**Kick-off: inspection robot for hazardous areas**

Refineries and tank farms want routine rounds done without sending people into gas areas. We will build a wheeled patrol robot with a camera head, to order for single sites, about 60 a year.

**Where it works**
- Zone 1, Ex d IIC T4 Gb or an equivalent protection for each circuit. Electrical enclosures IP66.
- Outdoors, -20 to +40 °C. The charging dock stands in a heated building.
- Aisles 1.3 m wide, in which it must turn round. Gates allow a width of 750 mm, pipework a height of 1,050 mm with the head in any position.
- Ground clearance 50 mm. Short ramps of 30 degrees.

**What it does**
- Patrols at about 1 m/s for 8 hours on a charge.
- Carries a 30x zoom camera, a thermal camera and two gas detectors. The cameras sit at least 700 mm above the floor, pan through 360 degrees at 30 degrees/s and tilt from -90 to +90 degrees at 40 degrees/s.
- Charges without contacts. The dock's upright pad faces the robot's right side, centred 206 mm above the floor. The receiver gives 54 V at 8 A.

**Safety and handling**
- It stops when it touches something, before its rigid body reaches it, and does not drive off an edge. It has a stop button.
- It takes a knock of 500 N from ahead or astern, 650 N upward on each handle, and 150 N downward on a camera.
- Staff can push it when its battery is flat. It weighs at most 300 kg.
- A technician must be able to change a drive, the battery or the head on site.

We have our own sheet-metal, machining and welding shops, with suppliers for castings, forgings, mouldings, extrusions, springs, gears, circuit boards, plating and painting.

## Design

### What the ramp and the turn ask of a wheel

I size the drives at the full 300 kg. On 30 degrees the slope pulls with 300 x 9.81 x 0.5 = 1,470 N. On tyres of 126 mm radius that is 185 N m in all. With the centre of gravity about 300 high and a wheelbase of 576, the rear wheels carry 0.5 + 300 x 0.577 / 576 = 80% of the load, so each needs about 74 N m.

A 1.3 m aisle rules out car-type steering. Steering every wheel would add four flameproof drives, so I steer by skidding. At a friction of 0.7, each wheel scrubs sideways with 0.7 x 736 = 515 N. With track equal to wheelbase, each drive must match that force: 65 N m. A wheelbase a quarter longer would need a quarter more. Both are therefore 576.

A 400 W motor at 3,000 rpm gives 1.27 N m. Through 40:1 at 90% this is 46 N m continuous, with a peak of 100. Ramps and turns are therefore short-time duties. A larger gearmotor does not fit: its 86 mm housing already clears the inside of the belly plate by only 1.1 mm.

### Keeping the explosion in small rooms

A single flameproof hull would have a deck of 784 x 554. At a test pressure of 1.5 MPa, that deck would carry 650 kN. I put only the battery and electronics in a flameproof box with two lids. Even out to its O-ring, each lid carries 128 kN, shared by fourteen M8 screws. The outer shell sheds rain and carries the handles, but holds no pressure.

Motors inside this box would need sealed shafts and chains to axles 56 mm beyond its ends. Each wheel instead gets its own flameproof drive, which unbolts with six M10 screws.

The box is welded S355, 12.7 thick in floor, walls and partition. At 1.5 MPa its ends and partition, clamped over 255 x 324, reach about 0.40 x 1.5 x 255² / 12.7² = 242 MPa at their edges, and its sides, over 213 x 255, about 0.38 x 1.5 x 213² / 12.7² = 160 MPa. Ends and partition of 9.53 and sides of 7.94 would save 15 kg, but reach about 430 and 420 MPa, above the yield of S355. Its rim is faced after welding and stress relief, because heat would spoil a finished joint. Each lid gives 13.2 mm of path on its spigot and 17 on its flange, against the 25 required. The O-ring lies outside the screws, clear of that path.

### A rigid frame, and axles that accept it

Two 9.53 mm S235 side plates, joined by 40 mm square tubes, carry everything. There is no suspension, so on rough ground two wheels may carry the whole robot, 1,470 N each. A sideways scrub of 0.7 x 1,470 N at the tyre adds 130 N m to the 49 N m from the overhang. The 30 mm axle then sees 179,000 / 2,650 = 68 MPa, which 42CrMo4 carries easily.

It runs in two 32006 tapered roller bearings, one on each side of a bronze flame bush. A splined bore takes the reducer's shaft. At 100 N m its flanks see 38 MPa if all 18 splines share, and just under 60 if only 12 do.

### Touching without hitting

A person may be struck before any sensor reacts, so each end has a sprung tube bumper with 35 mm of stroke. Another 10 mm would bring its wings against the tyres. Two springs of about 1 N/mm, each preloaded by 20 mm, give 40 to 110 N. The switches open after about 2 mm. From 0.3 m/s, at a friction of 0.5, braking takes 9 mm, which leaves 24 mm, or 80 ms, for reaction.

From 1 m/s braking alone takes 102 mm, so no bumper that fits can do it. The lidar ahead can slow the robot near obstacles, but it is not safety-rated. The servo drivers therefore hold 0.3 m/s both ways, until a safety-rated sensor watches the way ahead. A torsion rod with two levers keeps each bumper's arms in step, so that a hit on a wing does not jam them.

Four infrared sensors look for edges in the wheels' tracks, about 200 mm beyond the axles.

### Aiming the cameras

A pedestal puts the tilt axis 830 high, with a camera on each side of a central column. At 800 the shields' front ends would dip to 674 when the cameras look straight down, under the 700 asked. Each axis has a NEMA 11 stepper, a 2.5:1 belt and a 40:1 worm: 0.13 x 2.5 x 40 x 0.4 = 5 N m. About 8 kg of cameras, even 30 mm out of balance, need 2.4 N m.

Spur gears would need a brake on each axis. The worm's lead angle of 4.5 degrees holds without power. There is no slip clutch, so nobody may turn the head by its cameras.

A push of 150 N on a camera, with its own weight, puts about 19 N m on the hollow 25 mm tilt shaft at its bearing, or 13 MPa. Cables run through the shaft, and through a slip ring in the pan spindle. The thermal window is germanium, 8 thick over a 40 mm aperture: about 12 MPa at test pressure.

### Energy and the dock

A 48 V, 40 Ah lithium iron phosphate pack holds 1,920 Wh. At an average of 200 W, eight hours use 1,600 Wh. The receiver sits on the right flank, 206 high, behind a static-dissipative acetal cover under a steel hood.

### Processes for sixty a year

Dies and moulds would not pay for themselves. Shell, cover and housings are DC01 sheet, 1.9 mm for most panels, laser-cut, folded and welded. Their shapes therefore keep to straight bends and flat facets. Round flameproof spigots and bores are turned: steel for the drives, mostly 6061 for the head. Ports and seats are milled. Rim halves are spun in 5052 for bought ten-inch tyres, and bumpers are bent from 22 x 2 tube. Gearmotors, bearings, sensors, most electronics and certified cable entries are bought.

### Keeping the circuits apart

Each wheel motor has one unbroken hybrid cable from its driver to an M23 plug. Crossed left to right, these plugs would send the robot backward when it is told to go forward, and would defeat the reverse speed limit once forward is faster, so each side has its own key angle. The two plugs of one side are alike, and each cable is marked with its wheel at both ends. Most other circuits leave through a terminal chamber at each end of the box. The bumper switches' cables pass glands there; the rest have plugs, with a key angle for each circuit. Gas and distance sensors run on blue intrinsically safe spurs outside those chambers. Stop button and bumpers act through a safety controller and two relays in series, which cut drive power and apply the brakes. A key switch frees the brakes for pushing, and a service socket can feed them when the battery is flat.

### Building it, and opening it again

The frame takes bumper guides, drives and box first. The bearing cups go into the bare housing and the cones onto the axle, each pressed by its own face, so no force passes through the rollers. The shell is lowered over the frame with 2 mm of play a side, taken up by slotted shims. Bumpers, charger, belly plate, wheels, cover and head follow.

The battery comes out upward, but only once head, pedestal, cover, lid and strap are off, because the pedestal stands on the cover. Unequally spaced dowels return the head to its taught aim.

### Check against the brief

The model that follows does not yet have a safety-rated sensor ahead, a safety-rated speed limit for descents, touch-sensitive edges, or a stop circuit that lets the motors slow the robot until the brakes bite; all four hold up its release. So do the weak brakes, the uncertified charging receiver, the edge sensors' path, which is not safety-rated, and the tilt worm wheel, which a push on a camera can overload; each is described below.

- **Ex d IIC T4, IP66:** to be tested. IP66 applies to the electrical enclosures, not to the shell. The thermal window has no guard and needs an impact test. Of the box's walls, ends and partition carry the most, 242 MPa by calculation, under the yield of S355. Its lids and welds are still to be worked out, and thickened if need be. The potted charging receiver still lacks a certified type of protection.
- **-20 to +40 °C:** to be tested, above all battery capacity in the cold and box temperature in the heat.
- **Turning in 1.3 m:** met, in a circle of about 1.17 m.
- **Width:** met, 673 mm over tyre and hood.
- **Height:** met, 916 mm level and 973 mm at the worst tilt.
- **Clearance:** 55 mm under the frame's axle lobes, against 50, but on unloaded tyres. Their squash and wear are to be measured; beyond 5 mm, the lobes must be cut back. Only a flexible earthing strap trails on the floor.
- **Ramp of 30 degrees:** met for short climbs, 74 N m against a peak of 100. Grip in the wet is to be tested, and so is a sharp crest of 30 degrees, which leaves only 7 mm under the belly.
- **Speed:** missed. The drives reach 0.99 m/s forward, but the drivers hold them to 0.3 m/s, as in reverse, until a safety-rated sensor watches the way ahead; its range, and how it lifts the drivers' limit, are to be worked out.
- **Eight hours:** 9.6 h by calculation at an assumed 200 W, which is to be measured; to be tested with an aged pack.
- **Cameras and gas detectors:** met for ranges and height; when the cameras look straight down, the shields' front ends are still 704 mm up, and the bezels 716. For 40 degrees/s the tilt stepper must give its 0.13 N m at 667 rpm, which is to be tested. The camera mounts should ring at about 60 Hz, against 30 Hz from the tyre lugs; to be tested.
- **Dock:** met, centred 206 mm up on the right side, for 54 V at 8 A.
- **Stopping on contact:** met by calculation for the bumpers at 0.3 m/s on level ground; to be tested on gentler ramps. Missed down 30 degrees. There a friction of 0.7 leaves 0.7 x 0.866 - 0.5 = 0.106 g, and braking from 0.3 m/s would take 43 mm. The motion controller therefore holds descents to 0.1 m/s, from which braking takes 5 mm; that grip must be proven wet. Neither this controller nor its IMU is safety-rated. If they fail, the drivers still allow 0.3 m/s, and 43 mm is more than the 33 mm of stroke left once the switches open; a safety-rated limit for descents is to be worked out. Besides, the relays cut the torque as they apply the brakes, and without torque the slope adds 0.5 x 9.81 x 0.01 = 0.05 m/s every 10 ms. The motors must slow the robot until the brakes bite; how long the relays have to wait for that, and how they do so safely, is to be worked out. Even then the brakes are too weak for those 43 and 5 mm: to use that grip, each lower wheel needs 0.7 x 0.75 x 2,943 / 2 x 0.126 = 97 N m, and 2 N m through 40:1 holds 80. Stronger ones must be chosen. Missed also for anything that meets the flanks in a turn, the outer edge of a tyre, or the body above or below the bumpers, where nothing senses touch. Touch-sensitive edges must cover these places; their depth and the turning speed are to be worked out, so that the robot still passes the gates, turns in the aisle and reaches its dock.
- **Edges:** to be tested. On the level, 191 mm remain for reaction at 0.3 m/s, and 98 mm at 1 m/s. The sensors report to the motion controller; a safety-rated path for them has yet to be designed.
- **Bumper and camera loads:** to be tested on complete assemblies. At a shield's front end, 150 N puts 150 x 0.126 = 19 N m on the tilt worm wheel, sized for 5; a slip clutch or a larger wheel must be worked out first.
- **Handles:** to be tested at 650 N, then at 1,470. An even lift at 278 kg already puts 682 N on each, over the 650 asked, and an uneven one would overload some far more. Handles, doublers and shell screws must bear 1,470 N at each handle, as two diagonal ones may carry 300 kg.
- **Pushing with a flat battery:** a supply at the service socket frees the brakes; the force needed is to be tested.
- **Mass:** the budget is 235 kg. The pieces add up to an estimated 278 kg, over budget but under 300; to be weighed with the touch-sensitive edges on. Where to save the 43 kg over budget stays open.
- **Service on site:** met. Drives, battery and head come out without cutting a weld, though the battery and the motor plugs are slow to reach.

design.py (build123d, millimetres) builds the pieces and their assembly, and ends with product, the parts list, where each made piece names the folder of its shop programs. Its other words: bodies: what moves as one, the first standing still; joins: how the copies of a body hold; joints: a tree, each at 0 in the pose drawn; stops: copies that meet at the end of a range; loops: pins that close a linkage; couples: gears, screws, belts and cables; followers: pushed along until they touch; rolls: how it runs on the floor; springs: their two ends; cables: drawn only; order: each copy with the way it comes from, and how far; show: about six seconds of the product at work; along: threaded on before the wire is fixed; yearly: how many are made in a year; spec: the ratings, loads, sizes and flows of such a product; drives: what moves each axis; tools: tool points with their payload; unit: two parts of one bought reducer or screw; tolerances: datums, sizes and fits that matter, by piece. Part 1 of 6:

FILE: design.py
"""Explosion-proof wheeled inspection robot: four flameproof wheel drives and a flameproof box on a
welded frame, under a folded steel shell, with a twin-camera pan and tilt head. X is forward."""

from functools import cache
from math import acos, asin, atan, atan2, copysign, cos, degrees, pi, radians, sin, sqrt, tan

from build123d import *


# Stock and threads
THIN, SKIN, LEDGE, PLATE, BAR, HEAVY, WALL, FLOOR_T = 1.21, 1.9, 3.04, 4.76, 6.35, 9.53, 12.7, 12.7
BEND_R = 2  # inside the creases of shell, cover and housings
PITCH = {2.5: 0.45, 3: 0.5, 4: 0.7, 5: 0.8, 6: 1, 8: 1.25, 10: 1.5, 12: 1.75}
FINE = 1.5  # glands, sockets, bushings, panel controls, lock nuts and bezels
CLEAR = {2.5: 2.9, 3: 3.4, 4: 4.5, 5: 5.5, 6: 6.6, 8: 9, 10: 11, 12: 13.5}
CLINCH = (6.4, 8.7)  # shank and body of a self-clinching nut M5
SUNK = 2.24  # ISO 10642 head, in diameters
GLAND, MOTOR_GLAND, BUSHING, MOTOR_ENTRY, CONTROL, CONTROL_HOLE = 16, 20, 24, 25, 22, 22.5  # IEC 60423 entries; IEC 60947-5-1 panel hole
CORD, GROOVE_W, GROOVE_DEEP, RING_BACK = 2, 2.65, 1.5, 3.5  # O-rings, squeezed by a quarter
FLAME_GAP = 0.1  # across a spigot, IEC 60079-1; half of it where the spigot centres a shaft
FLAME_SPIGOT = 18  # leaves 12.5 of unbroken land inboard of the O-ring; 3 of metal stay round each blind hole in a flameproof wall
SEAT, GRIP, PRESS = 0.014, 0.02, 0.05  # interference of journals (k6), of outer rings (N7) and of bushes
DOWEL, DOWEL_ROOM = 4, 4.1  # ISO 2338, and the hole that slips over it
KEY, KEY_SINK = 5, 3  # DIN 6885
KM5, KM6, TAB_WASHER_T = (25, 32, 38), (30, 38, 45), 1.25  # DIN 981 shaft nuts: thread, face, outside; their DIN 5406 tab washers
GASKET, FOAM, GASKET_GAP = 1.2, 1.5, 1  # rubber is squeezed by a sixth, foam by a third
GASKET_STOP, SHIM = (3.2, 9, GASKET_GAP), (20, 46, 2)  # DIN 7349; a slotted shim
GROMMET, SOCKET_IN, PLUG_OUT = 7, 8, 40
MOTOR_CABLE, MOTOR_COUPLING, MOTOR_PLUG_OUT, MOTOR_SOCKET_ROOM = 11, 23, 60, (19, 9)  # a size M23 hybrid connector
CODES = {"Beacon": 45, "Intercom": 60, "Release": 75, "Antenna": 90, "Stop": 105, "Charge": 120, "Head": 135, "Wake": 150, "Lidar": 165, "Sensor": 180}  # one key angle a circuit
MOTOR_CODES = {"Right": 90, "Left": 150}  # so that the motor plugs cannot be crossed from side to side

# Wheels
AXLE_X, AXLE_Z, WHEEL_Y = 288, 126, 288
TYRE_HALF, CARCASS_R, LUGS, LUG_W, LUG_SWEEP, LUG_PHASE = 45, 115, 12, 22, 52, 22
BEAD_D, RIM_T, BEAD_SQUEEZE = 127, PLATE, 1.5  # a standard 5 inch rim
RIM_R, RIM_DEEP, RIM_LIP_R, RIM_ROOT, RIM_FLARE = BEAD_D / 2 - RIM_T, 40, 70, 6, 10
HUB_D, HUB_PILOT, HUB_PCD, HUB_PHASE = 96, 30, 74, 35

# Lower body
DECK_X, DECK_Y, CORNER = 392, 277, 57
WELL_Y = DECK_Y - CORNER
WELL_IN = WELL_Y - SKIN
BELLY_Z, ARCH_Z, WALL_Z, BAY_X = 80, 274, 392, 133
NOSE_X, NOSE_ROOT_Z, NOSE_TOP_Z, NOSE_LOW_Z = 451, 343, 317, 127
WINDOW, WINDOW_Z, PANE = (132, 68), 242, (150, 86, 5)
HANDLE_D, HANDLE_X, HANDLE_Z, HANDLE_SPAN, HANDLE_OUT, HANDLE_R = 14, 209, 346, 160, 38, 21
BUMPER_D, BUMPER_WALL, BUMPER_X, BUMPER_Z, BUMPER_R = 22, 2, 529, 156, 50
BUMPER_KNEE, BUMPER_WING, BUMPER_ANGLE, ARM_Y = 222, 112, 36, 147
CHARGER_Z, CHARGER, CHARGER_CUT, CASE_DEEP, CHARGER_DEEP = 206, (186, 160), 31, 27, 52
COVER_AT = CASE_DEEP + GASKET_GAP
RIB_PITCH, RIB_GAP, RIB_DEEP, RIBS, CHARGER_PATCH, CHARGER_HOLLOW = 5, 2.4, 6, 31, 50, 3
HOOD_X, HOOD_TOP, HOOD_LOW, HOOD_OUT, HOOD_LOW_OUT = 105, 297, 251, 62, 46

# Cover and what stands on it
LEDGE_Z = WALL_Z + GASKET_GAP + LEDGE
COVER_FOOT, COVER_TOP, COVER_CUT, TOP_Z = (350, 238), (314, 202), 44, 512  # inside the sheet
HOUSE_REAR, HOUSE_RIDGE, HOUSE_FRONT, HOUSE_Y = -291, -87, -21, 167
HOUSE_H, HOUSE_EAVE, HOUSE_REAR_CUT, HOUSE_FRONT_CUT = 115, 61, 46, 40
STOP_X, POWER_X, ANTENNA_X, ANTENNA_Z = -236, -202, -333, 566
POD_REAR, POD_FRONT, POD_Y, POD_H, BEACON_Z = 202, 311, 97, 101, 549
DETECTOR_X, DETECTOR_Y, DETECTOR_Z = 290, 158, 611
DETECTOR, DETECTOR_DEEP, DETECTOR_LID, DETECTOR_NOSE, DETECTOR_BACK = (72, 114), 69, 6, (34, 35), 8
DETECTOR_ROOM, DIAL, DIAL_RECESS, NOZZLE_AT, NOZZLE_SEAT, NOZZLE_IN = (60, 102, 12), (68, 7), 1.5, (35, 37), 12, 6
CELL_AT, CELL_THREAD, LEAD_AT, LEAD_D, TRANSMITTER_H = 45, 20, 13, 6, 36  # sensor, lead and transmitter in the detector
NOSE_GROOVE, NOSE_GROOVES = (62, 2.5, 1), (8, 18)  # length, width, depth; heights above the nose's end
ANGLE_T, ANGLE_FOOT, ANGLE_ROOT = 6, 49, 8

# Head
PAN_X, PEDESTAL_D, PEDESTAL_WALL, PEDESTAL_FLANGE, RISER_D, HEAD_Z = 86, 92, 4, 182, 30, 634
FLANGE_D, FLANGE_T, FLANGE_FLOOR, FLANGE_CUP, FLANGE_PCD = 178, 6, 11, 119, 163
BASE_D, BASE_BORE, BASE_H, BASE_ROOM = 148, 129, 61, 53
COLUMN_D, COLUMN_Z, COLUMN_H, CAP_T, CAP_BOSS, CAP_BORE = 120, 702, 208, 6, 8, 92
TILT_Z, CAMERA_Y, TRUNNION_D = 830, 131.5, 84  # the shields' front ends stay over 700 when they point down
TUBE_D, TUBE_REAR, TUBE_FRONT, BACK_T = 114, -80, 102, 8  # from the tilt axis
BEZEL_FROM, BEZEL_TO, BEZEL_THREAD, LENS_D, GLASS, GLASS_SEAL = 88, 114, 106, 95, (104, 8), 94
SHIELD_R, SHIELD_FRONT, SHIELD_LIPS, SHIELD_POSTS, POST_H = 64, 126, (70, 74), (-55, 65), 10

# Frame
FRAME_Y = WELL_IN - SHIM[2]  # the shell comes down with this play; shims chosen to suit the two weldments are then slid in
FRAME_IN, FRAME_LOW, FRAME_TOP, FRAME_X = FRAME_Y - HEAVY, BELLY_Z + SKIN, 200, 429
TUBE, TUBE_WALL, CROSS_X, END_X, BELLY_BAR_X, BOLT_WAY = 40, 4, 170, 402, 370, 20
BRIDGE_W, BRIDGE_LOW, BRIDGE_CUT, FRAME_POST, POST_WINDOW = 110, 396, 50, (60, 442), (72, 184, 20)  # the bridge unbolts above the deck
# The switches open after 2 of the 35 mm stroke, and braking from 0.3 m/s takes 9, which leaves 24 for reaction. Each servo driver's safely limited speed
# holds it to that both ways, until a safety-rated sensor watches the way ahead.
BUMP, SPRING = 35, dict(wire=1.4, outer=13, active_coils=22, free_length=98, fitted_length=78)
STEM_D, STEM_TAIL, SPRING_BORE, SPRING_PIN = 21.3, 13, 14, (9, 38)
GUIDE_D, GUIDE_HEAD, SLIDE_BUSH, REBOUND_T = 30, (34, 25), (22, 25, 15), 2
SWITCH_X, PLUNGER_D, NOTCH_DEEP, NOTCH_RAMP, TAB_W = 427, 8, 3, 30, 52
# A torsion rod with two levers keeps a bumper's arms in step. Struck at a wing's tip, the bumper slews by 0.3 degrees, and its bushes leave it 0.6.
ROD_D, ROD_UP, LEVER_HUB, LEVER_TIP, LEVER_SCREW, LEVER_PLAY = 10, 14, 20, 14, (6, 8, 5, 9.5), 1
YOKE, YOKE_T, PILLOW, PILLOW_SCREWS = (-21, 14), FLOOR_T, (36, 12, 6), [(-13, 0), (13, 0)]  # a yoke's foot and top, from the arm's axis
LIDAR_X, LIDAR_Z, TRAIL_T = 405, 208, 3
DROP_TAB, DROP_BEND, DROP_OUT, DROP_LEAN, REAR_SENSORS = (34, 39), (27, 168), 20, 40, (-170, 0, 170)  # a tab's bend lies up the chin, and out from the middle

# Flameproof box
BOX_X, BOX_Y, BOX_Z, BOX_TOP, BOX_BOLT_Y = 232, 174.76, FRAME_LOW + TUBE, 390, 189
ROOM_Z, ROOM_X, MOUTH, RIM_W, BOX_RIM_T = BOX_Z + FLOOR_T, 123, (178, 304, 15), 33, 20
LID_T, LID_SPIGOT, LID_LEAD_IN, LID_BOLT_OUT, LID_SEAL_OUT, SEALING_WASHER = 10, 14, 0.8, 21.5, 28.8, (8, 14, 1)
RIM_STOCK, LID_RIB_Y, LID_HANDLE = 25.4, 48.5, (96, 36, 10)  # the rim is faced after welding; a handle's centres, height and feet
CHAMBER, CHAMBER_WALL, CHAMBER_DEEP, CHAMBER_Z, ENTRY_OUT = (250, 100, 16), 8, 60, 325, 34
CHAMBER_GASKET, CHAMBER_SCREW = 4, (5, 8, 4, 8)  # the screws' shoulders leave the silicone, of 40 Shore A, squeezed by a fifth
BUSHING_IN, BUSHING_OUT, STRIP, STRIP_Y, STRIP_FOOT, SHELF_UP = 12, 7, (156, 28, 40), -18, 4.5, 130
TRAY, BATTERY, STRAP_UP, PAD, PADS = (170, 296), (164, 256, 183), 190, 10, [(0, -110), (0, 110)]
BATTERY_EDGE, BATTERY_KEY, LIP_H, LIP_PLAY, LIP_FLARE = 6, (44, 8), 16, 0.3, (4.2, 9.5)  # the tray's lips flare as far as the mouth and the posts let the pack stray
SAFETY_BOARD, HEAD_BOARD_D, BOARD_T, SPACER_H = (120, 76), 80, 1.6, 5

# Wheel drive, measured outward from the robot's middle
DRIVE_D, DRIVE_BORE, DRIVE_SPIGOT, DRIVE_COLLAR, DRIVE_FLANGE, DRIVE_PCD, DRIVE_SOCKET_UP, DRIVE_FLAT = 86, 66, 70, (90, 10), 134, 114, 41, 34
CAP_Y, DRIVE_Y, DRIVE_SOCKET_Y, ADAPTER_Y, HOUSING_Y, FLANGE_Y, NOSE_Y, HUB_Y = 3, 11, 40, 184, 192, FRAME_Y + 10.4, 271, 274
AXLE_D, AXLE_Y, AXLE_SEAL, ROLLER = 30, 194, (38, 55, 7), (30, 55, 17, 40)  # bore, outside, width, inner ring
INNER_Y, AXLE_BUSH, CAGE_ROOM = 204, (42, 18), (48.5, 3.5)  # the cage stands out behind each cup
OUTER_Y = INNER_Y + ROLLER[2] + AXLE_BUSH[1] + 2 * CAGE_ROOM[1]
REDUCER_L, MOTOR_L, BRAKE_L, REDUCER_PILOT, REDUCER_SHAFT, REDUCER_OUT = 58, 76, 24, 40, 16, 34
SPLINES, SPLINE_BORE = 18, 14.4  # DIN 5480 16 x 0.8 x 18: 60 MPa on the flanks at 100 N m

# Pan and tilt drives, measured from the seat of the worm carrier
MODULE, TEETH, WORM_D, WORM_HALF, WORM_NECK, FACE, BACKLASH = 1.25, 40, 16, 11, 10, 10, 0.04
LEAD_ANGLE = atan(MODULE / WORM_D)
WORM_LEAD, WHEEL_PITCH_D = pi * MODULE / cos(LEAD_ANGLE), TEETH * MODULE / cos(LEAD_ANGLE)
WORM_X, MESH_Z, WHEEL_HUB_Z = (WHEEL_PITCH_D + WORM_D) / 2, 19, 6
WORM_ROOT_W = WORM_LEAD / 2 + BACKLASH - 2.5 * MODULE * tan(radians(20))
HOB_R, THROAT = WORM_D / 2 + 1.25 * MODULE, (1.2, 2.6, 4, 0.5)  # where the wheel's rim begins and ends its rise round the worm, its side, and the rise
STEPPER, STEPPER_PILOT, STEPPER_OUT, MOTOR_FACE = (28, 51.5), 22, 15, 20.5  # NEMA 11
STEPPER_X, TAKE_UP = WORM_X - 74.6, 1  # centres for a 206 mm belt, and the slots that tension it
PILOT_ROOM, RETAINER_T = STEPPER_PILOT + TAKE_UP + 0.5, 2.28
CARRIER_T, CARRIER_PILOT, LUG_IN, LUG_OUT, LUG_H, LUG_HALF, MOTOR_LUG_HALF = 4, 2, 18, 24, 34, 12.5, 15.5
PULLEY_Y, PULLEY_W, MOTOR_SHAFT, SHAFT_FLAT, PULLEYS = 28.5, 8, 5, 0.5, (32 / pi, 80 / pi)  # GT2, 16 and 40 teeth
PULLEY_HUB, PULLEY_HUB_SCREW = (13, 5.5), 2.5  # the small pulley's set screw lies in a hub, beside the belt
SHAFT_D, SHAFT_BORE, COLLAR_D, BALL, SMALL_BALL = 25, 12, 28, (25, 37, 7, 28.8), (6, 19, 6, 10.2)
JOURNAL, BALL_SEAT, END_FLOAT = SHAFT_D - 0.02, BALL[1] - 0.01, 0.15  # the thin 6805 rings (C3) slide on, and are only lightly pressed in
BEARING_BACK, HEAD_BUSH_L, TILT_SEAL, PAN_SEAL = 4, 16, (25, 35, 7), (28, 40, 5)
SNAP_RING, SNAP_GROOVE_W = (33.4, 38, 1.5), 1.6  # an SB 37 in its groove, over the upper pan bearing: it holds the column down
STACK = BEARING_BACK + 2 * BALL[2] + HEAD_BUSH_L  # to the top of the upper pan bearing
NECK_TOP, SPINDLE_TOP, SPINDLE_END, SPINDLE_PILOT, RING_SEAT = STACK + 8, STACK + 15, 43, 24, 22
MAGNET_RING, READ_HEAD_T = (38, 6), 10
HEAD_BORE, SKIRT_BORE, DISC_T, LEAD_IN, HUB_LEAD_IN = 84, 104, 6, 0.8, 0.5
BOSS_GAP, BOSS_HALF, BOSS_ROOT = 66, 32, 10  # the column's two inner bosses, round the trunnions
CAPSULE = (12.5, 39)  # the slip ring
SPINDLE_BORE = CAPSULE[0] + 0.1
TRUNNION_IN, TRUNNION_SEAT, TRUNNION_SPIGOT, HUB_SEAT, HUB_L, KEY_L, PORT_D = 24, 52, 56, 49, 21, 16, 11
HUB_BORE, HUB_STEP, HUB_NOSE, HUB_END, HUB_SEAL, SHAFT_SPIGOT, POTTING_L = 24, 20, 30, 38.5, 52, 21, 20
HUB_SCREW_SEAT, SET_SCREW_AT, DOG = 7.5, 10, (4, 3, 2.5)  # the dog point's diameter, its length, and its depth in the shaft
STOP_R, STOP_ANGLE, STOP_SLOT, STOP_PIN_IN = 23, 93, (5, 4), 9
CEILING_Z = HEAD_Z + FLANGE_T + BASE_ROOM
DISC_Z, HUB_IN = CEILING_Z + SPINDLE_TOP, CAMERA_Y - HUB_SEAT - HUB_L
READ_HEAD_Z = CEILING_Z - SPINDLE_END + (MAGNET_RING[1] - READ_HEAD_T) / 2  # centred on the ring at the spindle's end
READ_HEAD_UP, POST_Y = READ_HEAD_Z - HEAD_Z - FLANGE_FLOOR, TUBE_D / 2 - 0.5
SHIELD_UP = POST_Y + POST_H - sqrt(SHIELD_R**2 - 4**2)


def ring(d, count, first=0):
    """Points on a bolt circle."""
    return [(d / 2 * cos(a), d / 2 * sin(a)) for a in (radians(first + k * 360 / count) for k in range(count))]


def four(x, y, about=(0, 0)):
    """The corners of a rectangle."""
    return [(about[0] + i * x, about[1] + j * y) for i in (-1, 1) for j in (-1, 1)]


def two(x, y=0):
    """A point and its mirror image across x = 0."""
    return [(-x, y), (x, y)]


DECK_SCREWS = [(159 * i, 264 * j) for j in (-1, 1) for i in range(-2, 3)] + [(380 * i, 102 * j) for i in (-1, 1) for j in range(-2, 3)]
HUB_SCREWS, FLANGE_SCREWS = ring(HUB_PCD, 3, HUB_PHASE), ring(FLANGE_PCD, 6, 38)
CLEAT, CLEAT_SCREWS, POD_CLEAT = (80, 24), two(30.5), (POD_Y - SKIN - 12, 49.5)
POD_SCREWS = four(POD_CLEAT[0], CLEAT_SCREWS[1][0], (0, POD_CLEAT[1]))
DETECTOR_LID_SCREWS, ANGLE_FOOT_SCREWS = four(31.5, 52.5), [(-32, -22), (-32, 22)]
CHARGER_SCREWS, CHARGER_PLUGS = four(80, 76, (0, -5)), [(1, 11), (-18, 11)]

# Hole patterns
DRIVE_BOLTS, DRIVE_SCREWS, DRIVE_CAP_SCREWS = ring(DRIVE_PCD, 6), ring(80, 6, HUB_PHASE + 30), ring(76, 6)
REDUCER_SCREWS, ADAPTER_DOWELS = ring(52, 4, 45), ring(62.5, 4)
SHELL_SCREWS, BRIDGE_SCREWS = [(185, 170), (338, 188), (372, 120)], four(35, 11, (PAN_X, 419))
BELLY_SCREWS, SWITCH_SCREWS, LIDAR_FEET, LIDAR_SCREWS = (-130, 0, 130), [(0, -10), (0, 10)], (-82, 82), two(40)
LID_SCREWS = [(i * (MOUTH[0] / 2 + LID_BOLT_OUT) / 3, j * (MOUTH[1] / 2 + LID_BOLT_OUT) / 2) for i in (-3, -1, 1, 3) for j in range(-2, 3) if abs(i) == 3 or abs(j) == 2]
CHAMBER_SCREWS = [(x, j * (CHAMBER[1] - CHAMBER_WALL) / 2) for x in (-105, -35, 35, 105) for j in (-1, 1)] + two((CHAMBER[0] - CHAMBER_WALL) / 2)
TOP_SOCKETS, SIDE_SOCKET, LOW_GLANDS = (-80, -30, 20), -21, (-20, 20)
ENTRY_Y, PARTITION_Y, MOTOR_Z, LOW_Z, HIGH_Z = 144, 136, 263, 308, 352  # entries beside the chambers, and in the partition
CHAMBER_BUSHING, BLUE_SOCKETS = (92, 343), [(-ENTRY_Y, LOW_Z), *two(ENTRY_Y, HIGH_Z)]  # intrinsically safe leads keep out of the chambers
PARTITION_BUSHINGS = {"power": (84, HIGH_Z), "signals": (-PARTITION_Y, LOW_Z), "antenna": (-PARTITION_Y, HIGH_Z), "sensors": (PARTITION_Y, HIGH_Z)}
LID_HANDLE_SCREWS = four(LID_HANDLE[0] / 2, LID_RIB_Y)
STRIP_SCREWS, TRAY_SCREWS, TRAY_POSTS, LIFTING_EYES = two(84), four(30, 141), four(77, 104), four(190, 199)
SAFETY_AT, SAFETY_SCREWS, HEAD_BOARD_SCREWS = (0, 109), four(55, 33), ring(68, 4, 45)
SAFETY_PLUGS = {"supply": (30, 30), "contactor": (0, 30), "drivers": (-30, 30), "front": (32, -30), "controller": (0, -30), "rear": (-32, -30)}
HEAD_PLUGS = {"slip ring": (-31, 0), "tilt motor": (0, 31), "read head": (0, -31), "right camera": (31, 8), "left camera": (31, -8)}
HOUSE_CLEATS = four(48, HOUSE_Y - SKIN - CLEAT[1] / 2, (-154, 0))
POD_CLEATS = [(252, -POD_CLEAT[0]), (252, POD_CLEAT[0])]
SPEAKER_AT, SPEAKER_SCREWS, ANTENNA_LEAD_Z, KEY_SWITCH_AT, SERVICE_AT = (70, 62), two(30), 530, (-70, 62), (30, 56)
DETECTOR_SCREWS, TRANSMITTER_SCREWS, CHARGER_COVER_SCREWS = four(30, 50), [(0, -24), (0, 24)], four(72, 40)
CHARGER_LEAD, COIL, RESIN, CASE, CASE_ROOM, CASE_FOOT, CASE_FLOOR = (-30, 35), (122, 9), 3, (77, 76, 26), (134, 132, 35), 4, 6
PEDESTAL_SCREWS, BASE_SCREWS, DISC_SCREWS, CAP_SCREWS = ring(62, 4, 45), ring(139, 6, 8), ring(94, 6), ring(106, 6)
SPINDLE_SCREWS, CARRIER_SCREWS, BACK_SCREWS = ring(42, 4, 45), ring(47, 4, 45), ring(99, 6)
READ_HEAD_SCREWS = CARRIER_SCREWS[:2]
TRUNNION_SCREWS, CAMERA_HUB_SCREWS = four(24, 26), four(22, 24)
PEDESTAL_DOWELS, HEAD_DOWELS = [(0, -34), (0, 30)], [(0, -56), (0, 52)]  # the head goes back on with its taught aim
RETAINER_SCREWS, STEPPER_SCREWS = [(9.5, 11), (-9.5, -11)], four(11.5, 11.5)
MODULE_Y, SLED_T = -26.1, PLATE  # the sled is stiff enough not to ring with the tyres' lugs
SLED_Y, LENS_FRONT, SLED_SCREWS, MODULE_SCREWS = MODULE_Y - SLED_T, TUBE_FRONT - 4, two(14), [(0, 10), (0, 55)]
MODULE_SOCKET, FILL_LIGHT_D = (27.5, 12, 52), 60  # both pass the hub's nose
GERMANIUM, APERTURE, FRONT_LIP, FRONT_SKIRT, WINDOW_RING, WINDOW_SCREWS = (50, 8), 40, 3, (74, 14), (43, 70), ring(62, 4, 45)
COUPLER, COUPLER_AT = (18, 18, 6), (-15, -34)

# Bought units in the box: length, width, height, columns and rows of sockets; places
ON_TRAY = {"Servo driver": ((118, 26, 76, 3, 1), [(0, -120 + 32 * k) for k in range(4)]), "Minus block": ((48, 22, 24, 2, 1), [(-44, 30)]),
           "Contactor": ((56, 46, 58, 3, 1), [(38, 30)]), "Converter": ((118, 60, 42, 3, 1), [(0, 98)])}
ON_SHELF = {"Computer": ((120, 100, 52, 5, 1), [(0, -97)]), "Barrier": ((118, 22, 40, 7, 1), [(0, -34)]), "Motion controller": ((52, 60, 26, 3, 2), [(-42, 9)]),
            "Radio": ((52, 56, 22, 2, 1), [(42, 9)]), "Safety controller": ((100, 24, 44, 4, 1), [(0, 53)])}
ON_STRAP = {"Main fuse": ((48, 22, 24, 2, 1), [(0, 64)]), "Charge fuse": ((48, 22, 24, 2, 1), [(0, 20)])}
EAR, EAR_T, SOCKET_H = 6, 2, 8

# Features. Each adds to the part that is being built, or cuts from it.
CUT, MIDDLE = Mode.SUBTRACT, ((0, 0),)


def level(z, x=0, y=0):
    """A plane that looks up."""
    return Plane((x, y, z), (1, 0, 0), (0, 0, 1))


def ahead(x, y=0, z=0):
    """A plane that looks forward: its x points left, its y up."""
    return Plane((x, y, z), (0, 1, 0), (1, 0, 0))


def aside(y, x=0, z=0, way=-1):
    """A plane that looks to the right (way -1) or to the left (way 1), with its y up."""
    return Plane((x, y, z), (-way, 0, 0), (0, way, 0))


def outline(points, on=Plane.XY):
    """A polygon; a third number rounds that corner."""
    area = sum(a[0] * b[1] - a[1] * b[0] for a, b in zip(points, [*points[1:], points[0]]))
    with BuildSketch(on) as sketch:
        Polygon(*[p[:2] for p in (points if area > 0 else points[::-1])], align=None)
        for x, y, radius in (p for p in points if len(p) > 2):
            fillet(sketch.vertices().sort_by_distance((x, y, 0))[0], radius)
    return sketch.sketch


def prism(points, height, on=Plane.XY, mode=Mode.ADD):
    extrude(outline(points, on), abs(height), dir=on.z_dir * (1 if height > 0 else -1), mode=mode)


def block(size, z0, z1, at=MIDDLE, on=Plane.XY, mode=Mode.ADD):
    """Rectangles of (length, width) or (length, width, corner radius), from z0 to z1."""
    with BuildSketch(on.offset(z0)) as sketch:
        with Locations(*at):
            RectangleRounded(*size) if len(size) > 2 else Rectangle(*size)
    extrude(sketch.sketch, z1 - z0, mode=mode)


def disc(d, z0, z1, at=MIDDLE, on=Plane.XY, mode=Mode.ADD):
    with BuildSketch(on.offset(z0)) as sketch:
        with Locations(*at):
            Circle(d / 2)
    extrude(sketch.sketch, z1 - z0, mode=mode)


def holes(d, z0, z1, at=MIDDLE, on=Plane.XY):
    disc(d, z0, z1, at, on, CUT)


def hexagon(flats, z0, z1, mode=Mode.ADD):
    prism(ring(flats / cos(pi / 6), 6), z1 - z0, level(z0), mode)


def octagon(x, y, cut):
    return [(x, cut - y), (x, y - cut), (x - cut, y), (cut - x, y), (-x, y - cut), (-x, cut - y), (cut - x, -y), (x - cut, -y)]


def turned(*steps, mode=Mode.ADD):
    """Revolves a section of (diameter, z) corners about Z; a third number chamfers that corner."""
    corners, points = [Vector(s[0] / 2, s[1]) for s in steps], []
    for k, (step, corner) in enumerate(zip(steps, corners)):
        beside = (corners[k - 1], corners[(k + 1) % len(steps)])
        points += [corner + (other - corner).normalized() * step[2] for other in beside] if len(step) > 2 else [corner]
    revolve(outline([(p.X, p.Y) for p in points], Plane.XZ), Axis.Z, mode=mode)


def sleeve(bore, outside, z0, z1, edge=0, mode=Mode.ADD):
    broken = (edge,) if edge else ()
    turned(*[(d, z, *broken) for d, z in ((bore, z0), (outside, z0), (outside, z1), (bore, z1))], mode=mode)


def seal_groove(bore, z):
    """The O-ring groove of a spigot that enters this bore."""
    sleeve(bore - 2 * GROOVE_DEEP, bore + 1, z - GROOVE_W / 2, z + GROOVE_W / 2, mode=CUT)


def ring_groove(d, face, on=Plane.XY):
    """The round O-ring groove in a face that looks up."""
    inner, outer = d - GROOVE_W, d + GROOVE_W
    shaped_holes([(inner, 0), (outer, 0), (outer, GROOVE_DEEP), (inner, GROOVE_DEEP)], face, -1, MIDDLE, on)


def face_groove(path, z0, z1, at=MIDDLE):
    """The O-ring groove under a lid, along a rounded rectangle."""
    with BuildSketch(level(z0)) as groove:
        with Locations(*at):
            RectangleRounded(*grown(path, GROOVE_W / 2, path[2] + GROOVE_W / 2))
            RectangleRounded(*grown(path, -GROOVE_W / 2, path[2] - GROOVE_W / 2), mode=CUT)
    extrude(groove.sketch, z1 - z0, mode=CUT)


def shaped_holes(steps, z, way, at, on):
    """Holes of one section (diameter, depth), from height z upward (way 1) or downward (way -1)."""
    with BuildPart(mode=Mode.PRIVATE) as tool:
        turned(*[(d, z + way * depth) for d, depth in steps])
    with Locations(*[on.location * Pos(x, y) for x, y in at]):
        add(tool.part, mode=CUT)


def seal_bore(d, mouth, on, lead_in=LEAD_IN):
    """A cross bore from its mouth to the axis, with a lead-in."""
    shaped_holes([(0, 0), (d + 2 * lead_in, 0), (d, lead_in), (d, mouth), (0, mouth)], mouth, -1, MIDDLE, on)


def tapped(m, z0, z1, at=MIDDLE, on=Plane.XY):
    """Blind tapped holes from the face at z0 to z1; the drill goes two pitches further."""
    core, deep = m - PITCH[m], abs(z1 - z0)
    drilled = deep + 2 * PITCH[m]
    shaped_holes([(0, 0), (m, 0), (m, deep), (core, deep), (core, drilled), (0, drilled + 0.3 * core)], z0, 1 if z1 > z0 else -1, at, on)


def blind_holes(d, z0, z1, at=MIDDLE, reamed=False):
    """Holes for dowels, from the face at z0 to z1; the drill goes past the reamer."""
    deep, drill = abs(z1 - z0), d - 0.2 * reamed
    under = [(drill, deep), (drill, deep + 1)] * reamed
    shaped_holes([(0, 0), (d, 0), (d, deep), *under, (0, deep + reamed + 0.3 * drill)], z0, 1 if z1 > z0 else -1, at, Plane.XY)


def countersunk(m, z0, z1, at=MIDDLE, on=Plane.XY):
    """Holes for ISO 10642 screws whose heads lie at z0."""
    head, deep = SUNK * m, abs(z1 - z0)
    shaped_holes([(0, 0), (head, 0), (CLEAR[m], (head - CLEAR[m]) / 2), (CLEAR[m], deep), (0, deep)], z0, 1 if z1 > z0 else -1, at, on)


def keyway_top(bore):
    return bore / 2 + KEY - KEY_SINK + 0.3


def keyway(bore, z0, z1):
    """A hub's keyway, toward +x (DIN 6885)."""
    block((keyway_top(bore), KEY), z0, z1, [(keyway_top(bore) / 2, 0)], mode=CUT)


def key_seat(d, z0, z1):
    """A round-ended keyway in a shaft, toward -y."""
    with BuildSketch(aside(KEY_SINK - d / 2, z=(z0 + z1) / 2)) as slot:
        SlotOverall(z1 - z0, KEY, rotation=90)
    extrude(slot.sketch, KEY, mode=CUT)


def shaft_flat(d, end, length=PULLEY_W):
    """The flat for a pulley's set screw, toward +x."""
    block((2 * SHAFT_FLAT, d), end - length, end, [(d / 2, 0)], mode=CUT)


def left_of(points, t):
    """The open line that runs t to the left of the given one."""
    spots = [Vector(*p) for p in points]
    sides = [Vector(a.Y - b.Y, b.X - a.X).normalized() for a, b in zip(spots, spots[1:])]
    moved = [p + (m + n) * (t / (1 + m.dot(n))) for p, m, n in zip(spots, [sides[0], *sides], [*sides, sides[-1]])]
    return [(p.X, p.Y) for p in moved]


def folded(points, t, z0, z1, on=Plane.XY, r=BEND_R):
    """A strip of sheet, from z0 to z1, that lies to the left of the line and is bent at its corners."""
    near, far = list(points), left_of(points, t)
    for k, (a, b, c) in enumerate(zip(points, points[1:], points[2:]), 1):
        turns_left = (b[0] - a[0]) * (c[1] - b[1]) > (b[1] - a[1]) * (c[0] - b[0])
        near[k], far[k] = (*near[k], r + t * turns_left), (*far[k], r + t * (not turns_left))
    prism(near + far[::-1], z1 - z0, on.offset(z0))


def grown(size, by, radius):
    return size[0] + 2 * by, size[1] + 2 * by, radius


def shifted(points, by):
    return [(x + by[0], y + by[1]) for x, y in points]


# Lower body: folded and welded, open below, lowered over the frame
NOSE = [(NOSE_X, NOSE_LOW_Z), (NOSE_X, NOSE_TOP_Z), (DECK_X, NOSE_ROOT_Z), (DECK_X, WALL_Z)]
HANDLE_ENDS = [(i * HANDLE_X + j * HANDLE_SPAN / 2, HANDLE_Z) for i in (-1, 1) for j in (-1, 1)]


def side_panel():
    """The band with its two corner facets, and the bay between the wheels with its two returns."""
    plan, facet = level(-ARCH_Z), CORNER - 1
    knee = DECK_X - CORNER
    folded([(-knee - facet, facet), (-knee, 0), (knee, 0), (knee + facet, facet)], SKIN, ARCH_Z, WALL_Z, plan)
    folded([(-BAY_X, CORNER), (-BAY_X, 0), (BAY_X, 0), (BAY_X, CORNER)], SKIN, BELLY_Z, ARCH_Z - BEND_R, plan)
    block((2 * (BAY_X - SKIN - BEND_R - 1), SKIN), -BEND_R, 0, [(0, SKIN / 2)])  # between the bend reliefs
    holes(HANDLE_D + 0.4, -SKIN, 0, HANDLE_ENDS, aside(0, z=-ARCH_Z))


def make_left_panel():
    with BuildPart() as panel:
        side_panel()
    return panel.part


def make_right_panel():
    with BuildPart() as panel:
        side_panel()
        seat = aside(0, z=CHARGER_Z - ARCH_Z)
        holes(CLINCH[0], -SKIN, 0, CHARGER_SCREWS, seat)
        holes(26, -SKIN, 0, [CHARGER_LEAD], seat)
    return panel.part


def end_panel():
    folded(NOSE, SKIN, -WELL_Y, WELL_Y, aside(0, -NOSE_X, -NOSE_LOW_Z))
    holes(BUMPER_D + 2, -SKIN, 0, two(ARM_Y, BUMPER_Z), ahead(0, z=-NOSE_LOW_Z))


def make_nose_panel():
    with BuildPart() as panel:
        end_panel()
        block((*WINDOW, 1), -SKIN, 0, [(0, WINDOW_Z - NOSE_LOW_Z)], ahead(0), CUT)
    return panel.part


def make_tail_panel():
    with BuildPart() as panel:
        end_panel()
        holes(CONTROL_HOLE, -SKIN, 0, [(y, WINDOW_Z - NOSE_LOW_Z) for y in REAR_SENSORS], ahead(0))
    return panel.part


def make_well_wall():
    low, top, root, _ = left_of(NOSE, SKIN)
    face, play = level(0, -AXLE_X, -AXLE_Z), 2
    notch = DRIVE_FLANGE + 2 * play
    with BuildPart() as wall:
        prism([(BAY_X - SKIN, BELLY_Z), (DECK_X, BELLY_Z), low, (*top, BEND_R + 1), root, (root[0], ARCH_Z), (BAY_X - SKIN, ARCH_Z)], SKIN, face)
        holes(notch, 0, SKIN, [(0, -play)])  # passes down over the drive's flange, and rests on it
        block((notch, AXLE_Z), 0, SKIN, [(0, -play - AXLE_Z / 2)], mode=CUT)
        holes(CLEAR[6] + 0.4, 0, SKIN, SHELL_SCREWS, face)
    return wall.part


def make_arch_roof():
    outer = DECK_X - CORNER - SKIN * tan(pi / 8) - BAY_X
    with BuildPart() as roof:
        prism([(0, 0), (outer + CORNER - 2, 0), (outer + CORNER - 2, 2), (outer, CORNER, BEND_R + 1), (0, CORNER)], SKIN)
    return roof.part


def make_deck_ring():
    rim = octagon(DECK_X - SKIN, DECK_Y - SKIN, CORNER - SKIN * (1 - tan(pi / 8)))
    with BuildPart() as deck:
        prism([(*p, BEND_R + 1) for p in rim], LEDGE)
        prism(octagon(*COVER_FOOT, COVER_CUT), LEDGE, mode=CUT)
        holes(3, 0, LEDGE, DECK_SCREWS)
    return deck.part


HANDLE_PATH = [(way * HANDLE_SPAN / 2, y) for way in (-1, 1) for y in (HANDLE_OUT, -SKIN - PLATE - 4)[::way]]


def make_handle():
    with BuildPart() as handle:
        with BuildLine():
            FilletPolyline(*HANDLE_PATH, radius=HANDLE_R)
        with BuildSketch(aside(HANDLE_PATH[0][1], HANDLE_PATH[0][0])):
            Circle(HANDLE_D / 2)
        sweep()
    return handle.part


def make_handle_doubler():
    with BuildPart() as doubler:
        block((HANDLE_SPAN + 50, 60, 6), 0, PLATE)
        holes(HANDLE_D + 0.4, 0, PLATE, two(HANDLE_SPAN / 2))
    return doubler.part


def make_window_frame():
    with BuildPart() as frame:
        block(grown(PANE, 10, 4), 0, PLATE)
        block(grown(PANE, 0.6, 2), 0, PLATE, mode=CUT)
    return frame.part


def make_charger_hood():
    drop = HOOD_TOP - HOOD_LOW
    with BuildPart() as hood:
        folded([(HOOD_X, -drop), (HOOD_X, 0), (-HOOD_X, 0), (-HOOD_X, -drop)], SKIN, 0, HOOD_OUT, aside(0))
        prism([(-HOOD_OUT, -5), (-HOOD_LOW_OUT, -drop), (-HOOD_OUT, -drop)], 2 * HOOD_X, ahead(-HOOD_X), CUT)
    return hood.part


# Bumpers
WING = (-BUMPER_WING * sin(radians(BUMPER_ANGLE)), BUMPER_KNEE + BUMPER_WING * cos(radians(BUMPER_ANGLE)))
BUMPER_PATH = [(WING[0], -WING[1]), (0, -BUMPER_KNEE), (0, BUMPER_KNEE), WING]
REST_X = END_X - TUBE / 2 - REBOUND_T  # the rebound pad's face, on which the yoke stops
GUIDE_L = TUBE + GUIDE_HEAD[1]
SPRING_SEAT, SWITCH_Z = -STEM_TAIL - BUMP, BUMPER_Z + TUBE / 2 + PLATE
YOKE_X = REST_X - YOKE_T / 2
ROD_X, ROD_Z = YOKE_X - BUMP / 2, SWITCH_Z + ROD_UP  # over the middle of the yokes' stroke
LEVER_SWING, LEVER_Y = atan2(BUMP / 2, ROD_Z - BUMPER_Z), ARM_Y - TAB_W / 2 - LEVER_PLAY
PILLOW_Y = LEVER_Y + (LEVER_PLAY + PILLOW[1]) / 2


def make_bumper():
    with BuildPart() as bumper:
        with BuildLine() as path:
            FilletPolyline(*BUMPER_PATH, radius=BUMPER_R)
        with BuildSketch(Plane(path.line @ 0, z_dir=path.line % 0)):
            Circle(BUMPER_D / 2)
            Circle(BUMPER_D / 2 - BUMPER_WALL, mode=CUT)
        sweep()
    return bumper.part


def make_bumper_arm():
    tube, floor, notch, low = BUMPER_X - REST_X, SPRING_SEAT + SPRING["fitted_length"], SWITCH_X - REST_X, STEM_D / 2 - NOTCH_DEEP
    flat, mouth = 1.4, 1.4 + (NOTCH_DEEP + 1) / tan(radians(NOTCH_RAMP))
    with BuildPart() as arm:
        turned((SPRING_BORE, -STEM_TAIL, 0.5), (STEM_D, -STEM_TAIL, 2), (STEM_D, tube - 5), (0, tube - 5), (0, floor), (SPRING_BORE, floor))
        holes(DOG[0] + 0.1, 0, STEM_D, on=aside(0, z=-YOKE_T / 2))  # for the yoke's screw
        holes(BUMPER_D, -BUMPER_D, BUMPER_D, on=ahead(0, z=tube))  # saddle for the tube
        prism([(low + NOTCH_DEEP + 1, -mouth), (low, -flat, 3.3), (low, flat, 3.3), (low + NOTCH_DEEP + 1, mouth)], STEM_D, ahead(-STEM_D / 2, z=notch), CUT)  # lifts the switch's plunger
    return arm.part


def make_bumper_guide():
    bore, seat = SLIDE_BUSH[1] - PRESS, GUIDE_D + PRESS
    with BuildPart() as guide:
        turned((bore, 0, 0.5), (seat, 0, 0.8), (seat, TUBE), (GUIDE_HEAD[0], TUBE), (GUIDE_HEAD[0], GUIDE_L, 0.5), (bore, GUIDE_L, 0.5))
        holes(PLUNGER_D + 1, 0, GUIDE_D, on=aside(0, z=SWITCH_X - REST_X - REBOUND_T, way=1))
    return guide.part


def make_rebound_pad():
    """Of 45 Shore A. It ends the bumper's return on the frame's end tube, clear of the pressed-in guide."""
    with BuildPart() as pad:
        block((TAB_W, TUBE - 2, 4), 0, REBOUND_T)
        holes(GUIDE_D + 1, 0, REBOUND_T)
    return pad.part


def make_arm_yoke():
    """Its gap passes the spring; it is then slid onto the arm's tail, and pinned and clamped there by a dog-point screw."""
    foot, top = YOKE
    with BuildPart() as yoke:
        block((TAB_W, top - foot, 4), 0, YOKE_T, [(0, (foot + top) / 2)])
        holes(STEM_D + 0.3, 0, YOKE_T)
        block((SPRING_BORE, top), 0, YOKE_T, [(0, top / 2)], mode=CUT)
        holes(6, 0, -foot, on=aside(0, z=YOKE_T / 2))
        holes(LEVER_SCREW[2], -TAB_W / 2, TAB_W / 2, on=ahead(0, z=YOKE_T / 2))
    return yoke.part


def make_torsion_rod():
    half = PILLOW_Y + PILLOW[1] / 2 + 1.5
    with BuildPart() as rod:
        disc(ROD_D, -half, half)
    return rod.part


def make_rod_lever():
    near = ROD_Z - BUMPER_Z
    far = near / cos(LEVER_SWING)
    with BuildPart() as lever:
        with BuildSketch():
            Circle(LEVER_HUB / 2)
            with Locations((far / 2, 0)):
                SlotCenterToCenter(far + 1, LEVER_TIP)
            Circle(ROD_D / 2 + 0.1, mode=CUT)
            with Locations(((near + far) / 2, 0)):
                SlotCenterToCenter(far - near + 1.5, LEVER_SCREW[0] + 0.25, mode=CUT)
        extrude(amount=PLATE)
    return lever.part


def make_bumper_spring():
    with BuildPart() as spring:
        sleeve(SPRING["outer"] - 2 * SPRING["wire"], SPRING["outer"], 0, SPRING["fitted_length"])
    return spring.part


# Cover
def make_cover_flange():
    with BuildPart() as flange:
        prism([(*p, 4) for p in octagon(DECK_X, DECK_Y, CORNER)], LEDGE)
        prism(octagon(COVER_FOOT[0] - 6, COVER_FOOT[1] - 6, COVER_CUT - 3), LEDGE, mode=CUT)
        countersunk(3, LEDGE, 0, DECK_SCREWS)
    return flange.part


def make_cover_gasket():
    with BuildPart() as gasket:
        prism(octagon(DECK_X - 1, DECK_Y - 1, CORNER), FOAM)
        prism(octagon(DECK_X - 24, DECK_Y - 24, CORNER - 12), FOAM, mode=CUT)
        holes(GASKET_STOP[1], 0, FOAM, DECK_SCREWS)
    return gasket.part


def make_cover():
    """One blank with eight facets folded down; the seams between them are welded from inside."""
    drop, seam = TOP_Z - SKIN - LEDGE_Z, 0.25
    top = [Vector(*p) for p in octagon(*COVER_TOP, COVER_CUT)]
    foot = [Vector(*p, -drop) for p in octagon(*COVER_FOOT, COVER_CUT)]
    sides = []
    for k in range(8):
        along = (top[k] - top[k - 1]).normalized()
        out = along.cross(Vector(0, 0, 1))
        slope = atan2(drop, (foot[k] - top[k]).dot(out))
        sides.append((k, along, out, slope, BEND_R * tan(slope / 2) + 1))
    with BuildPart() as cover:
        edge = [p - out * back for k, along, out, _, back in sides for p in (top[k - 1] + along * 2, top[k] - along * 2)]
        prism([(p.X, p.Y) for p in edge], SKIN)
        for k, along, out, slope, back in sides:
            start, length, down = top[k - 1], (top[k] - top[k - 1]).length, drop / sin(slope)
            folded([(-back, 0), (0, 0), (back * cos(slope), -back * sin(slope))], SKIN, 2 - length, -2, Plane(start, out, -along))
            facet = Plane(start, along, out * sin(slope) + Vector(0, 0, cos(slope)))
            first, last = ((p - start).dot(along) for p in (foot[k - 1], foot[k]))
            prism([(seam, -back), (first + seam, -down), (last - seam, -down), (length - seam, -back)], SKIN, facet)
        block((130, 220, 15), 0, SKIN, [(-205, 0)], mode=CUT)  # cable ways under the two housings
        block((70, 90, 15), 0, SKIN, [(250, 0)], mode=CUT)
        holes(RISER_D, 0, SKIN, [(PAN_X, 0)])
        holes(8, 0, SKIN, shifted(PEDESTAL_SCREWS + PEDESTAL_DOWELS, (PAN_X, 0)))
        holes(4, 0, SKIN, [p for cleat in HOUSE_CLEATS + POD_CLEATS for p in shifted(CLEAT_SCREWS, cleat)])
        for y in (-DETECTOR_Y, DETECTOR_Y):
            holes(CLEAR[4] + 0.5, 0, SKIN, shifted(ANGLE_FOOT_SCREWS, (DETECTOR_X, y)))
            holes(GROMMET, 0, SKIN, [(DETECTOR_X + LEAD_AT, y)])
    return cover.part


ROOF_SLOPE = atan2(HOUSE_H - HOUSE_EAVE, HOUSE_FRONT - HOUSE_RIDGE)
HOUSE_SEAM = HOUSE_FRONT - HOUSE_FRONT_CUT


def make_housing_wall():
    half = [(HOUSE_SEAM, HOUSE_Y), (HOUSE_REAR + HOUSE_REAR_CUT, HOUSE_Y), (HOUSE_REAR, HOUSE_Y - HOUSE_REAR_CUT)]
    run, back = HOUSE_SEAM - HOUSE_RIDGE, ahead(HOUSE_REAR - HOUSE_RIDGE)
    with BuildPart() as wall:
        folded(half + [(x, -y) for x, y in half[::-1]], SKIN, 0, HOUSE_H, level(0, -HOUSE_RIDGE))
        prism([(0, HOUSE_H), (run, HOUSE_H), (run, HOUSE_H - run * tan(ROOF_SLOPE))], 2 * HOUSE_Y, aside(HOUSE_Y), CUT)
        holes(5, 0, SKIN, shifted([(0, 0), *ring(18, 6), *ring(36, 12)], SPEAKER_AT), back)  # sound holes
        holes(CLEAR[4], 0, SKIN, shifted(SPEAKER_SCREWS, SPEAKER_AT), back)
        holes(GROMMET, 0, SKIN, [(0, ANTENNA_LEAD_Z - TOP_Z)], back)
        holes(CONTROL_HOLE, 0, SKIN, [KEY_SWITCH_AT], back)
    return wall.part


def make_housing_front():
    knee, facet, rise = HOUSE_Y - HOUSE_FRONT_CUT, HOUSE_FRONT_CUT - 1, tan(ROOF_SLOPE) / sqrt(2)
    with BuildPart() as front:
        folded([(-facet, -knee - facet), (0, -knee), (0, knee), (-facet, knee + facet)], SKIN, 0, HOUSE_EAVE)
        end = facet * sqrt(2)
        for side in (-1, 1):  # the facets rise with the roof
            face = Plane((0, side * knee, HOUSE_EAVE), (-1, side, 0), (side, 1, 0))
            prism([(2, 0), (end, 0), (end, end * rise), (3, 3 * rise)], -side * SKIN, face)
    return front.part


def make_housing_roof():
    rear, run = HOUSE_REAR - HOUSE_RIDGE, HOUSE_FRONT - HOUSE_RIDGE
    slope = Plane((0, 0, 0), (cos(ROOF_SLOPE), 0, -sin(ROOF_SLOPE)), (sin(ROOF_SLOPE), 0, cos(ROOF_SLOPE)))
    eave, seam = run / cos(ROOF_SLOPE), (run - HOUSE_FRONT_CUT) / cos(ROOF_SLOPE)
    with BuildPart() as roof:
        folded([(rear, 0), (0, 0), (run, HOUSE_EAVE - HOUSE_H)], SKIN, -HOUSE_Y, HOUSE_Y, aside(0))
        for side in (-1, 1):
            y = side * HOUSE_Y
            prism([(rear, y), (rear + HOUSE_REAR_CUT, y), (rear, y - side * HOUSE_REAR_CUT)], SKIN, mode=CUT)
            prism([(eave, y), (seam, y), (eave, y - side * HOUSE_FRONT_CUT)], SKIN, slope, CUT)
        holes(CONTROL_HOLE, 0, SKIN, [(x - HOUSE_RIDGE, 0) for x in (STOP_X, POWER_X)])
    return roof.part


def make_antenna_bracket():
    reach = HOUSE_REAR - ANTENNA_X
    with BuildPart() as bracket:
        folded([(reach, -27), (reach, 0), (-22, 0)], PLATE, -22, 22, aside(0), r=5)
        holes(CONTROL_HOLE, -PLATE, 0)
    return bracket.part


def make_beacon_hood():
    with BuildPart() as hood:
        folded([(POD_Y, 0), (POD_Y, POD_H), (-POD_Y, POD_H), (-POD_Y, 0)], SKIN, 0, POD_FRONT - POD_REAR)
    return hood.part


def make_beacon_back():
    y, high = POD_Y - SKIN, POD_H - SKIN
    with BuildPart() as back:
        prism([(-y, 0), (y, 0), (y, high, BEND_R + 0.5), (-y, high, BEND_R + 0.5)], SKIN)
        holes(CONTROL_HOLE, 0, SKIN, [SERVICE_AT])
    return back.part


def make_beacon_plate():
    with BuildPart() as plate:
        prism([(-POD_Y, 0), (POD_Y, 0), (POD_Y, POD_H, BEND_R + SKIN), (-POD_Y, POD_H, BEND_R + SKIN)], LEDGE)
        holes(CONTROL_HOLE, 0, LEDGE, [(0, BEACON_Z - TOP_Z)])
        countersunk(3, LEDGE, 0, POD_SCREWS)
    return plate.part


def make_cleat():
    with BuildPart() as cleat:
        block(CLEAT, 0, PLATE)
        holes(3, 0, PLATE, CLEAT_SCREWS)
    return cleat.part

def make_bracket_doubler():
    with BuildPart() as doubler:
        block((40, 64, 6), 0, PLATE, [(ANGLE_FOOT_SCREWS[0][0], 0)])
        holes(4, 0, PLATE, ANGLE_FOOT_SCREWS)
    return doubler.part


def make_pedestal_tube():
    with BuildPart() as tube:
        sleeve(PEDESTAL_D - 2 * PEDESTAL_WALL, PEDESTAL_D, 0, HEAD_Z - BAR - TOP_Z)
    return tube.part


def make_pedestal_foot():
    with BuildPart() as foot:
        sleeve(RISER_D, PEDESTAL_D - 2 * PEDESTAL_WALL - 0.4, 0, BAR)
        holes(CLEAR[6], 0, BAR, PEDESTAL_SCREWS)
        holes(DOWEL_ROOM, 0, BAR, PEDESTAL_DOWELS)
    return foot.part


def make_pedestal_flange():
    with BuildPart() as flange:
        sleeve(PEDESTAL_D - 2 * PEDESTAL_WALL, PEDESTAL_FLANGE, 0, BAR)
        holes(5, 0, BAR, FLANGE_SCREWS)
        holes(DOWEL, 0, BAR, HEAD_DOWELS)
    return flange.part


# Gas detectors, built facing +z. They are intrinsically safe, fed through the barrier, so their cases only keep the weather out
NOSE_END = -DETECTOR[1] / 2 - DETECTOR_NOSE[1]
ANGLE_H = DETECTOR_Z + DETECTOR[1] / 2 - TOP_Z
DETECTOR_SEAL = grown(DETECTOR_ROOM, 2.9, DETECTOR_ROOM[2] + 2.9)


def detector_outline(z0, z1):
    block(DETECTOR, z0, z1)
    block(DETECTOR_NOSE, z0, z1, [(0, NOSE_END + DETECTOR_NOSE[1] / 2)])


def make_detector_case():
    below, to_room = aside(NOSE_END), NOSE_END + DETECTOR_ROOM[1] / 2
    with BuildPart() as case:
        detector_outline(0, DETECTOR_DEEP)
        block(DETECTOR_ROOM, DETECTOR_BACK, DETECTOR_DEEP, mode=CUT)
        holes(CELL_THREAD, -22, 0, [(0, CELL_AT)], below)
        holes(CELL_THREAD - FINE, to_room, 0, [(0, CELL_AT)], below)
        holes(LEAD_D, to_room, 0, [(0, LEAD_AT)], below)
        holes(NOZZLE_SEAT, -DETECTOR[0] / 2, -DETECTOR_ROOM[0] / 2 + 1, [NOZZLE_AT], ahead(0))
        tapped(3, DETECTOR_DEEP, DETECTOR_DEEP - 8, DETECTOR_LID_SCREWS)
        tapped(4, 0, 12, DETECTOR_SCREWS)
        face_groove(DETECTOR_SEAL, DETECTOR_DEEP - GROOVE_DEEP, DETECTOR_DEEP)
        for x in (-DETECTOR_NOSE[0] / 2, DETECTOR_NOSE[0] / 2):
            with BuildSketch(ahead(x, NOSE_END, DETECTOR_DEEP / 2)):
                with Locations(*[(up, 0) for up in NOSE_GROOVES]):
                    SlotOverall(*NOSE_GROOVE[:2], rotation=90)
            extrude(amount=NOSE_GROOVE[2], both=True, mode=CUT)
    return case.part


def make_detector_lid():
    top = DETECTOR_LID + DIAL[1]
    with BuildPart() as lid:
        detector_outline(0, DETECTOR_LID)
        disc(DIAL[0], DETECTOR_LID, top)
        holes(DIAL[0] - 6, top - DIAL_RECESS, top)
        countersunk(3, DETECTOR_LID, 0, DETECTOR_LID_SCREWS)
        tapped(3, 0, 6, TRANSMITTER_SCREWS)
    return lid.part


def make_nozzle():
    """The case breathes through it, and through the membrane on its inner end."""
    seat = NOZZLE_SEAT + 0.04
    with BuildPart() as nozzle:
        turned((8, -NOZZLE_IN), (seat, -NOZZLE_IN, 0.5), (seat, 0), (14, 0), (14, 30, 0.5), (8, 30))
    return nozzle.part


def make_detector_bracket():
    with BuildPart() as bracket:
        section = [(0, 0), (0, ANGLE_H), (-ANGLE_T, ANGLE_H), (-ANGLE_T, ANGLE_T, ANGLE_ROOT), (-ANGLE_FOOT, ANGLE_T), (-ANGLE_FOOT, 0)]
        prism(section, DETECTOR[0], aside(DETECTOR[0] / 2))
        countersunk(4, ANGLE_T, 0, ANGLE_FOOT_SCREWS)
        countersunk(4, -ANGLE_T, 0, DETECTOR_SCREWS, ahead(0, z=DETECTOR_Z - TOP_Z))
    return bracket.part


# Charging receiver, built facing +z
def make_charger_case():
    with BuildPart() as case:
        block((174, 166, 3), 0, CASE_FOOT, [(0, -5)])
        prism(octagon(*CASE), CASE_DEEP)
        block(CASE_ROOM, CASE_FLOOR, CASE_DEEP, mode=CUT)
        holes(CLEAR[5], 0, CASE_FOOT, CHARGER_SCREWS)
        holes(GLAND, 0, CASE_FLOOR, [CHARGER_LEAD])
        countersunk(4, 0, CASE_DEEP, CHARGER_COVER_SCREWS)
        holes(5, 66, 77, CHARGER_PLUGS, ahead(0))  # to pour the potting, and to vent it
    return case.part


def make_charger_gasket():
    with BuildPart() as gasket:
        prism(octagon(*CASE), GASKET)
        block(CASE_ROOM, 0, GASKET, mode=CUT)
        holes(CLEAR[4], 0, GASKET, CHARGER_COVER_SCREWS)
    return gasket.part
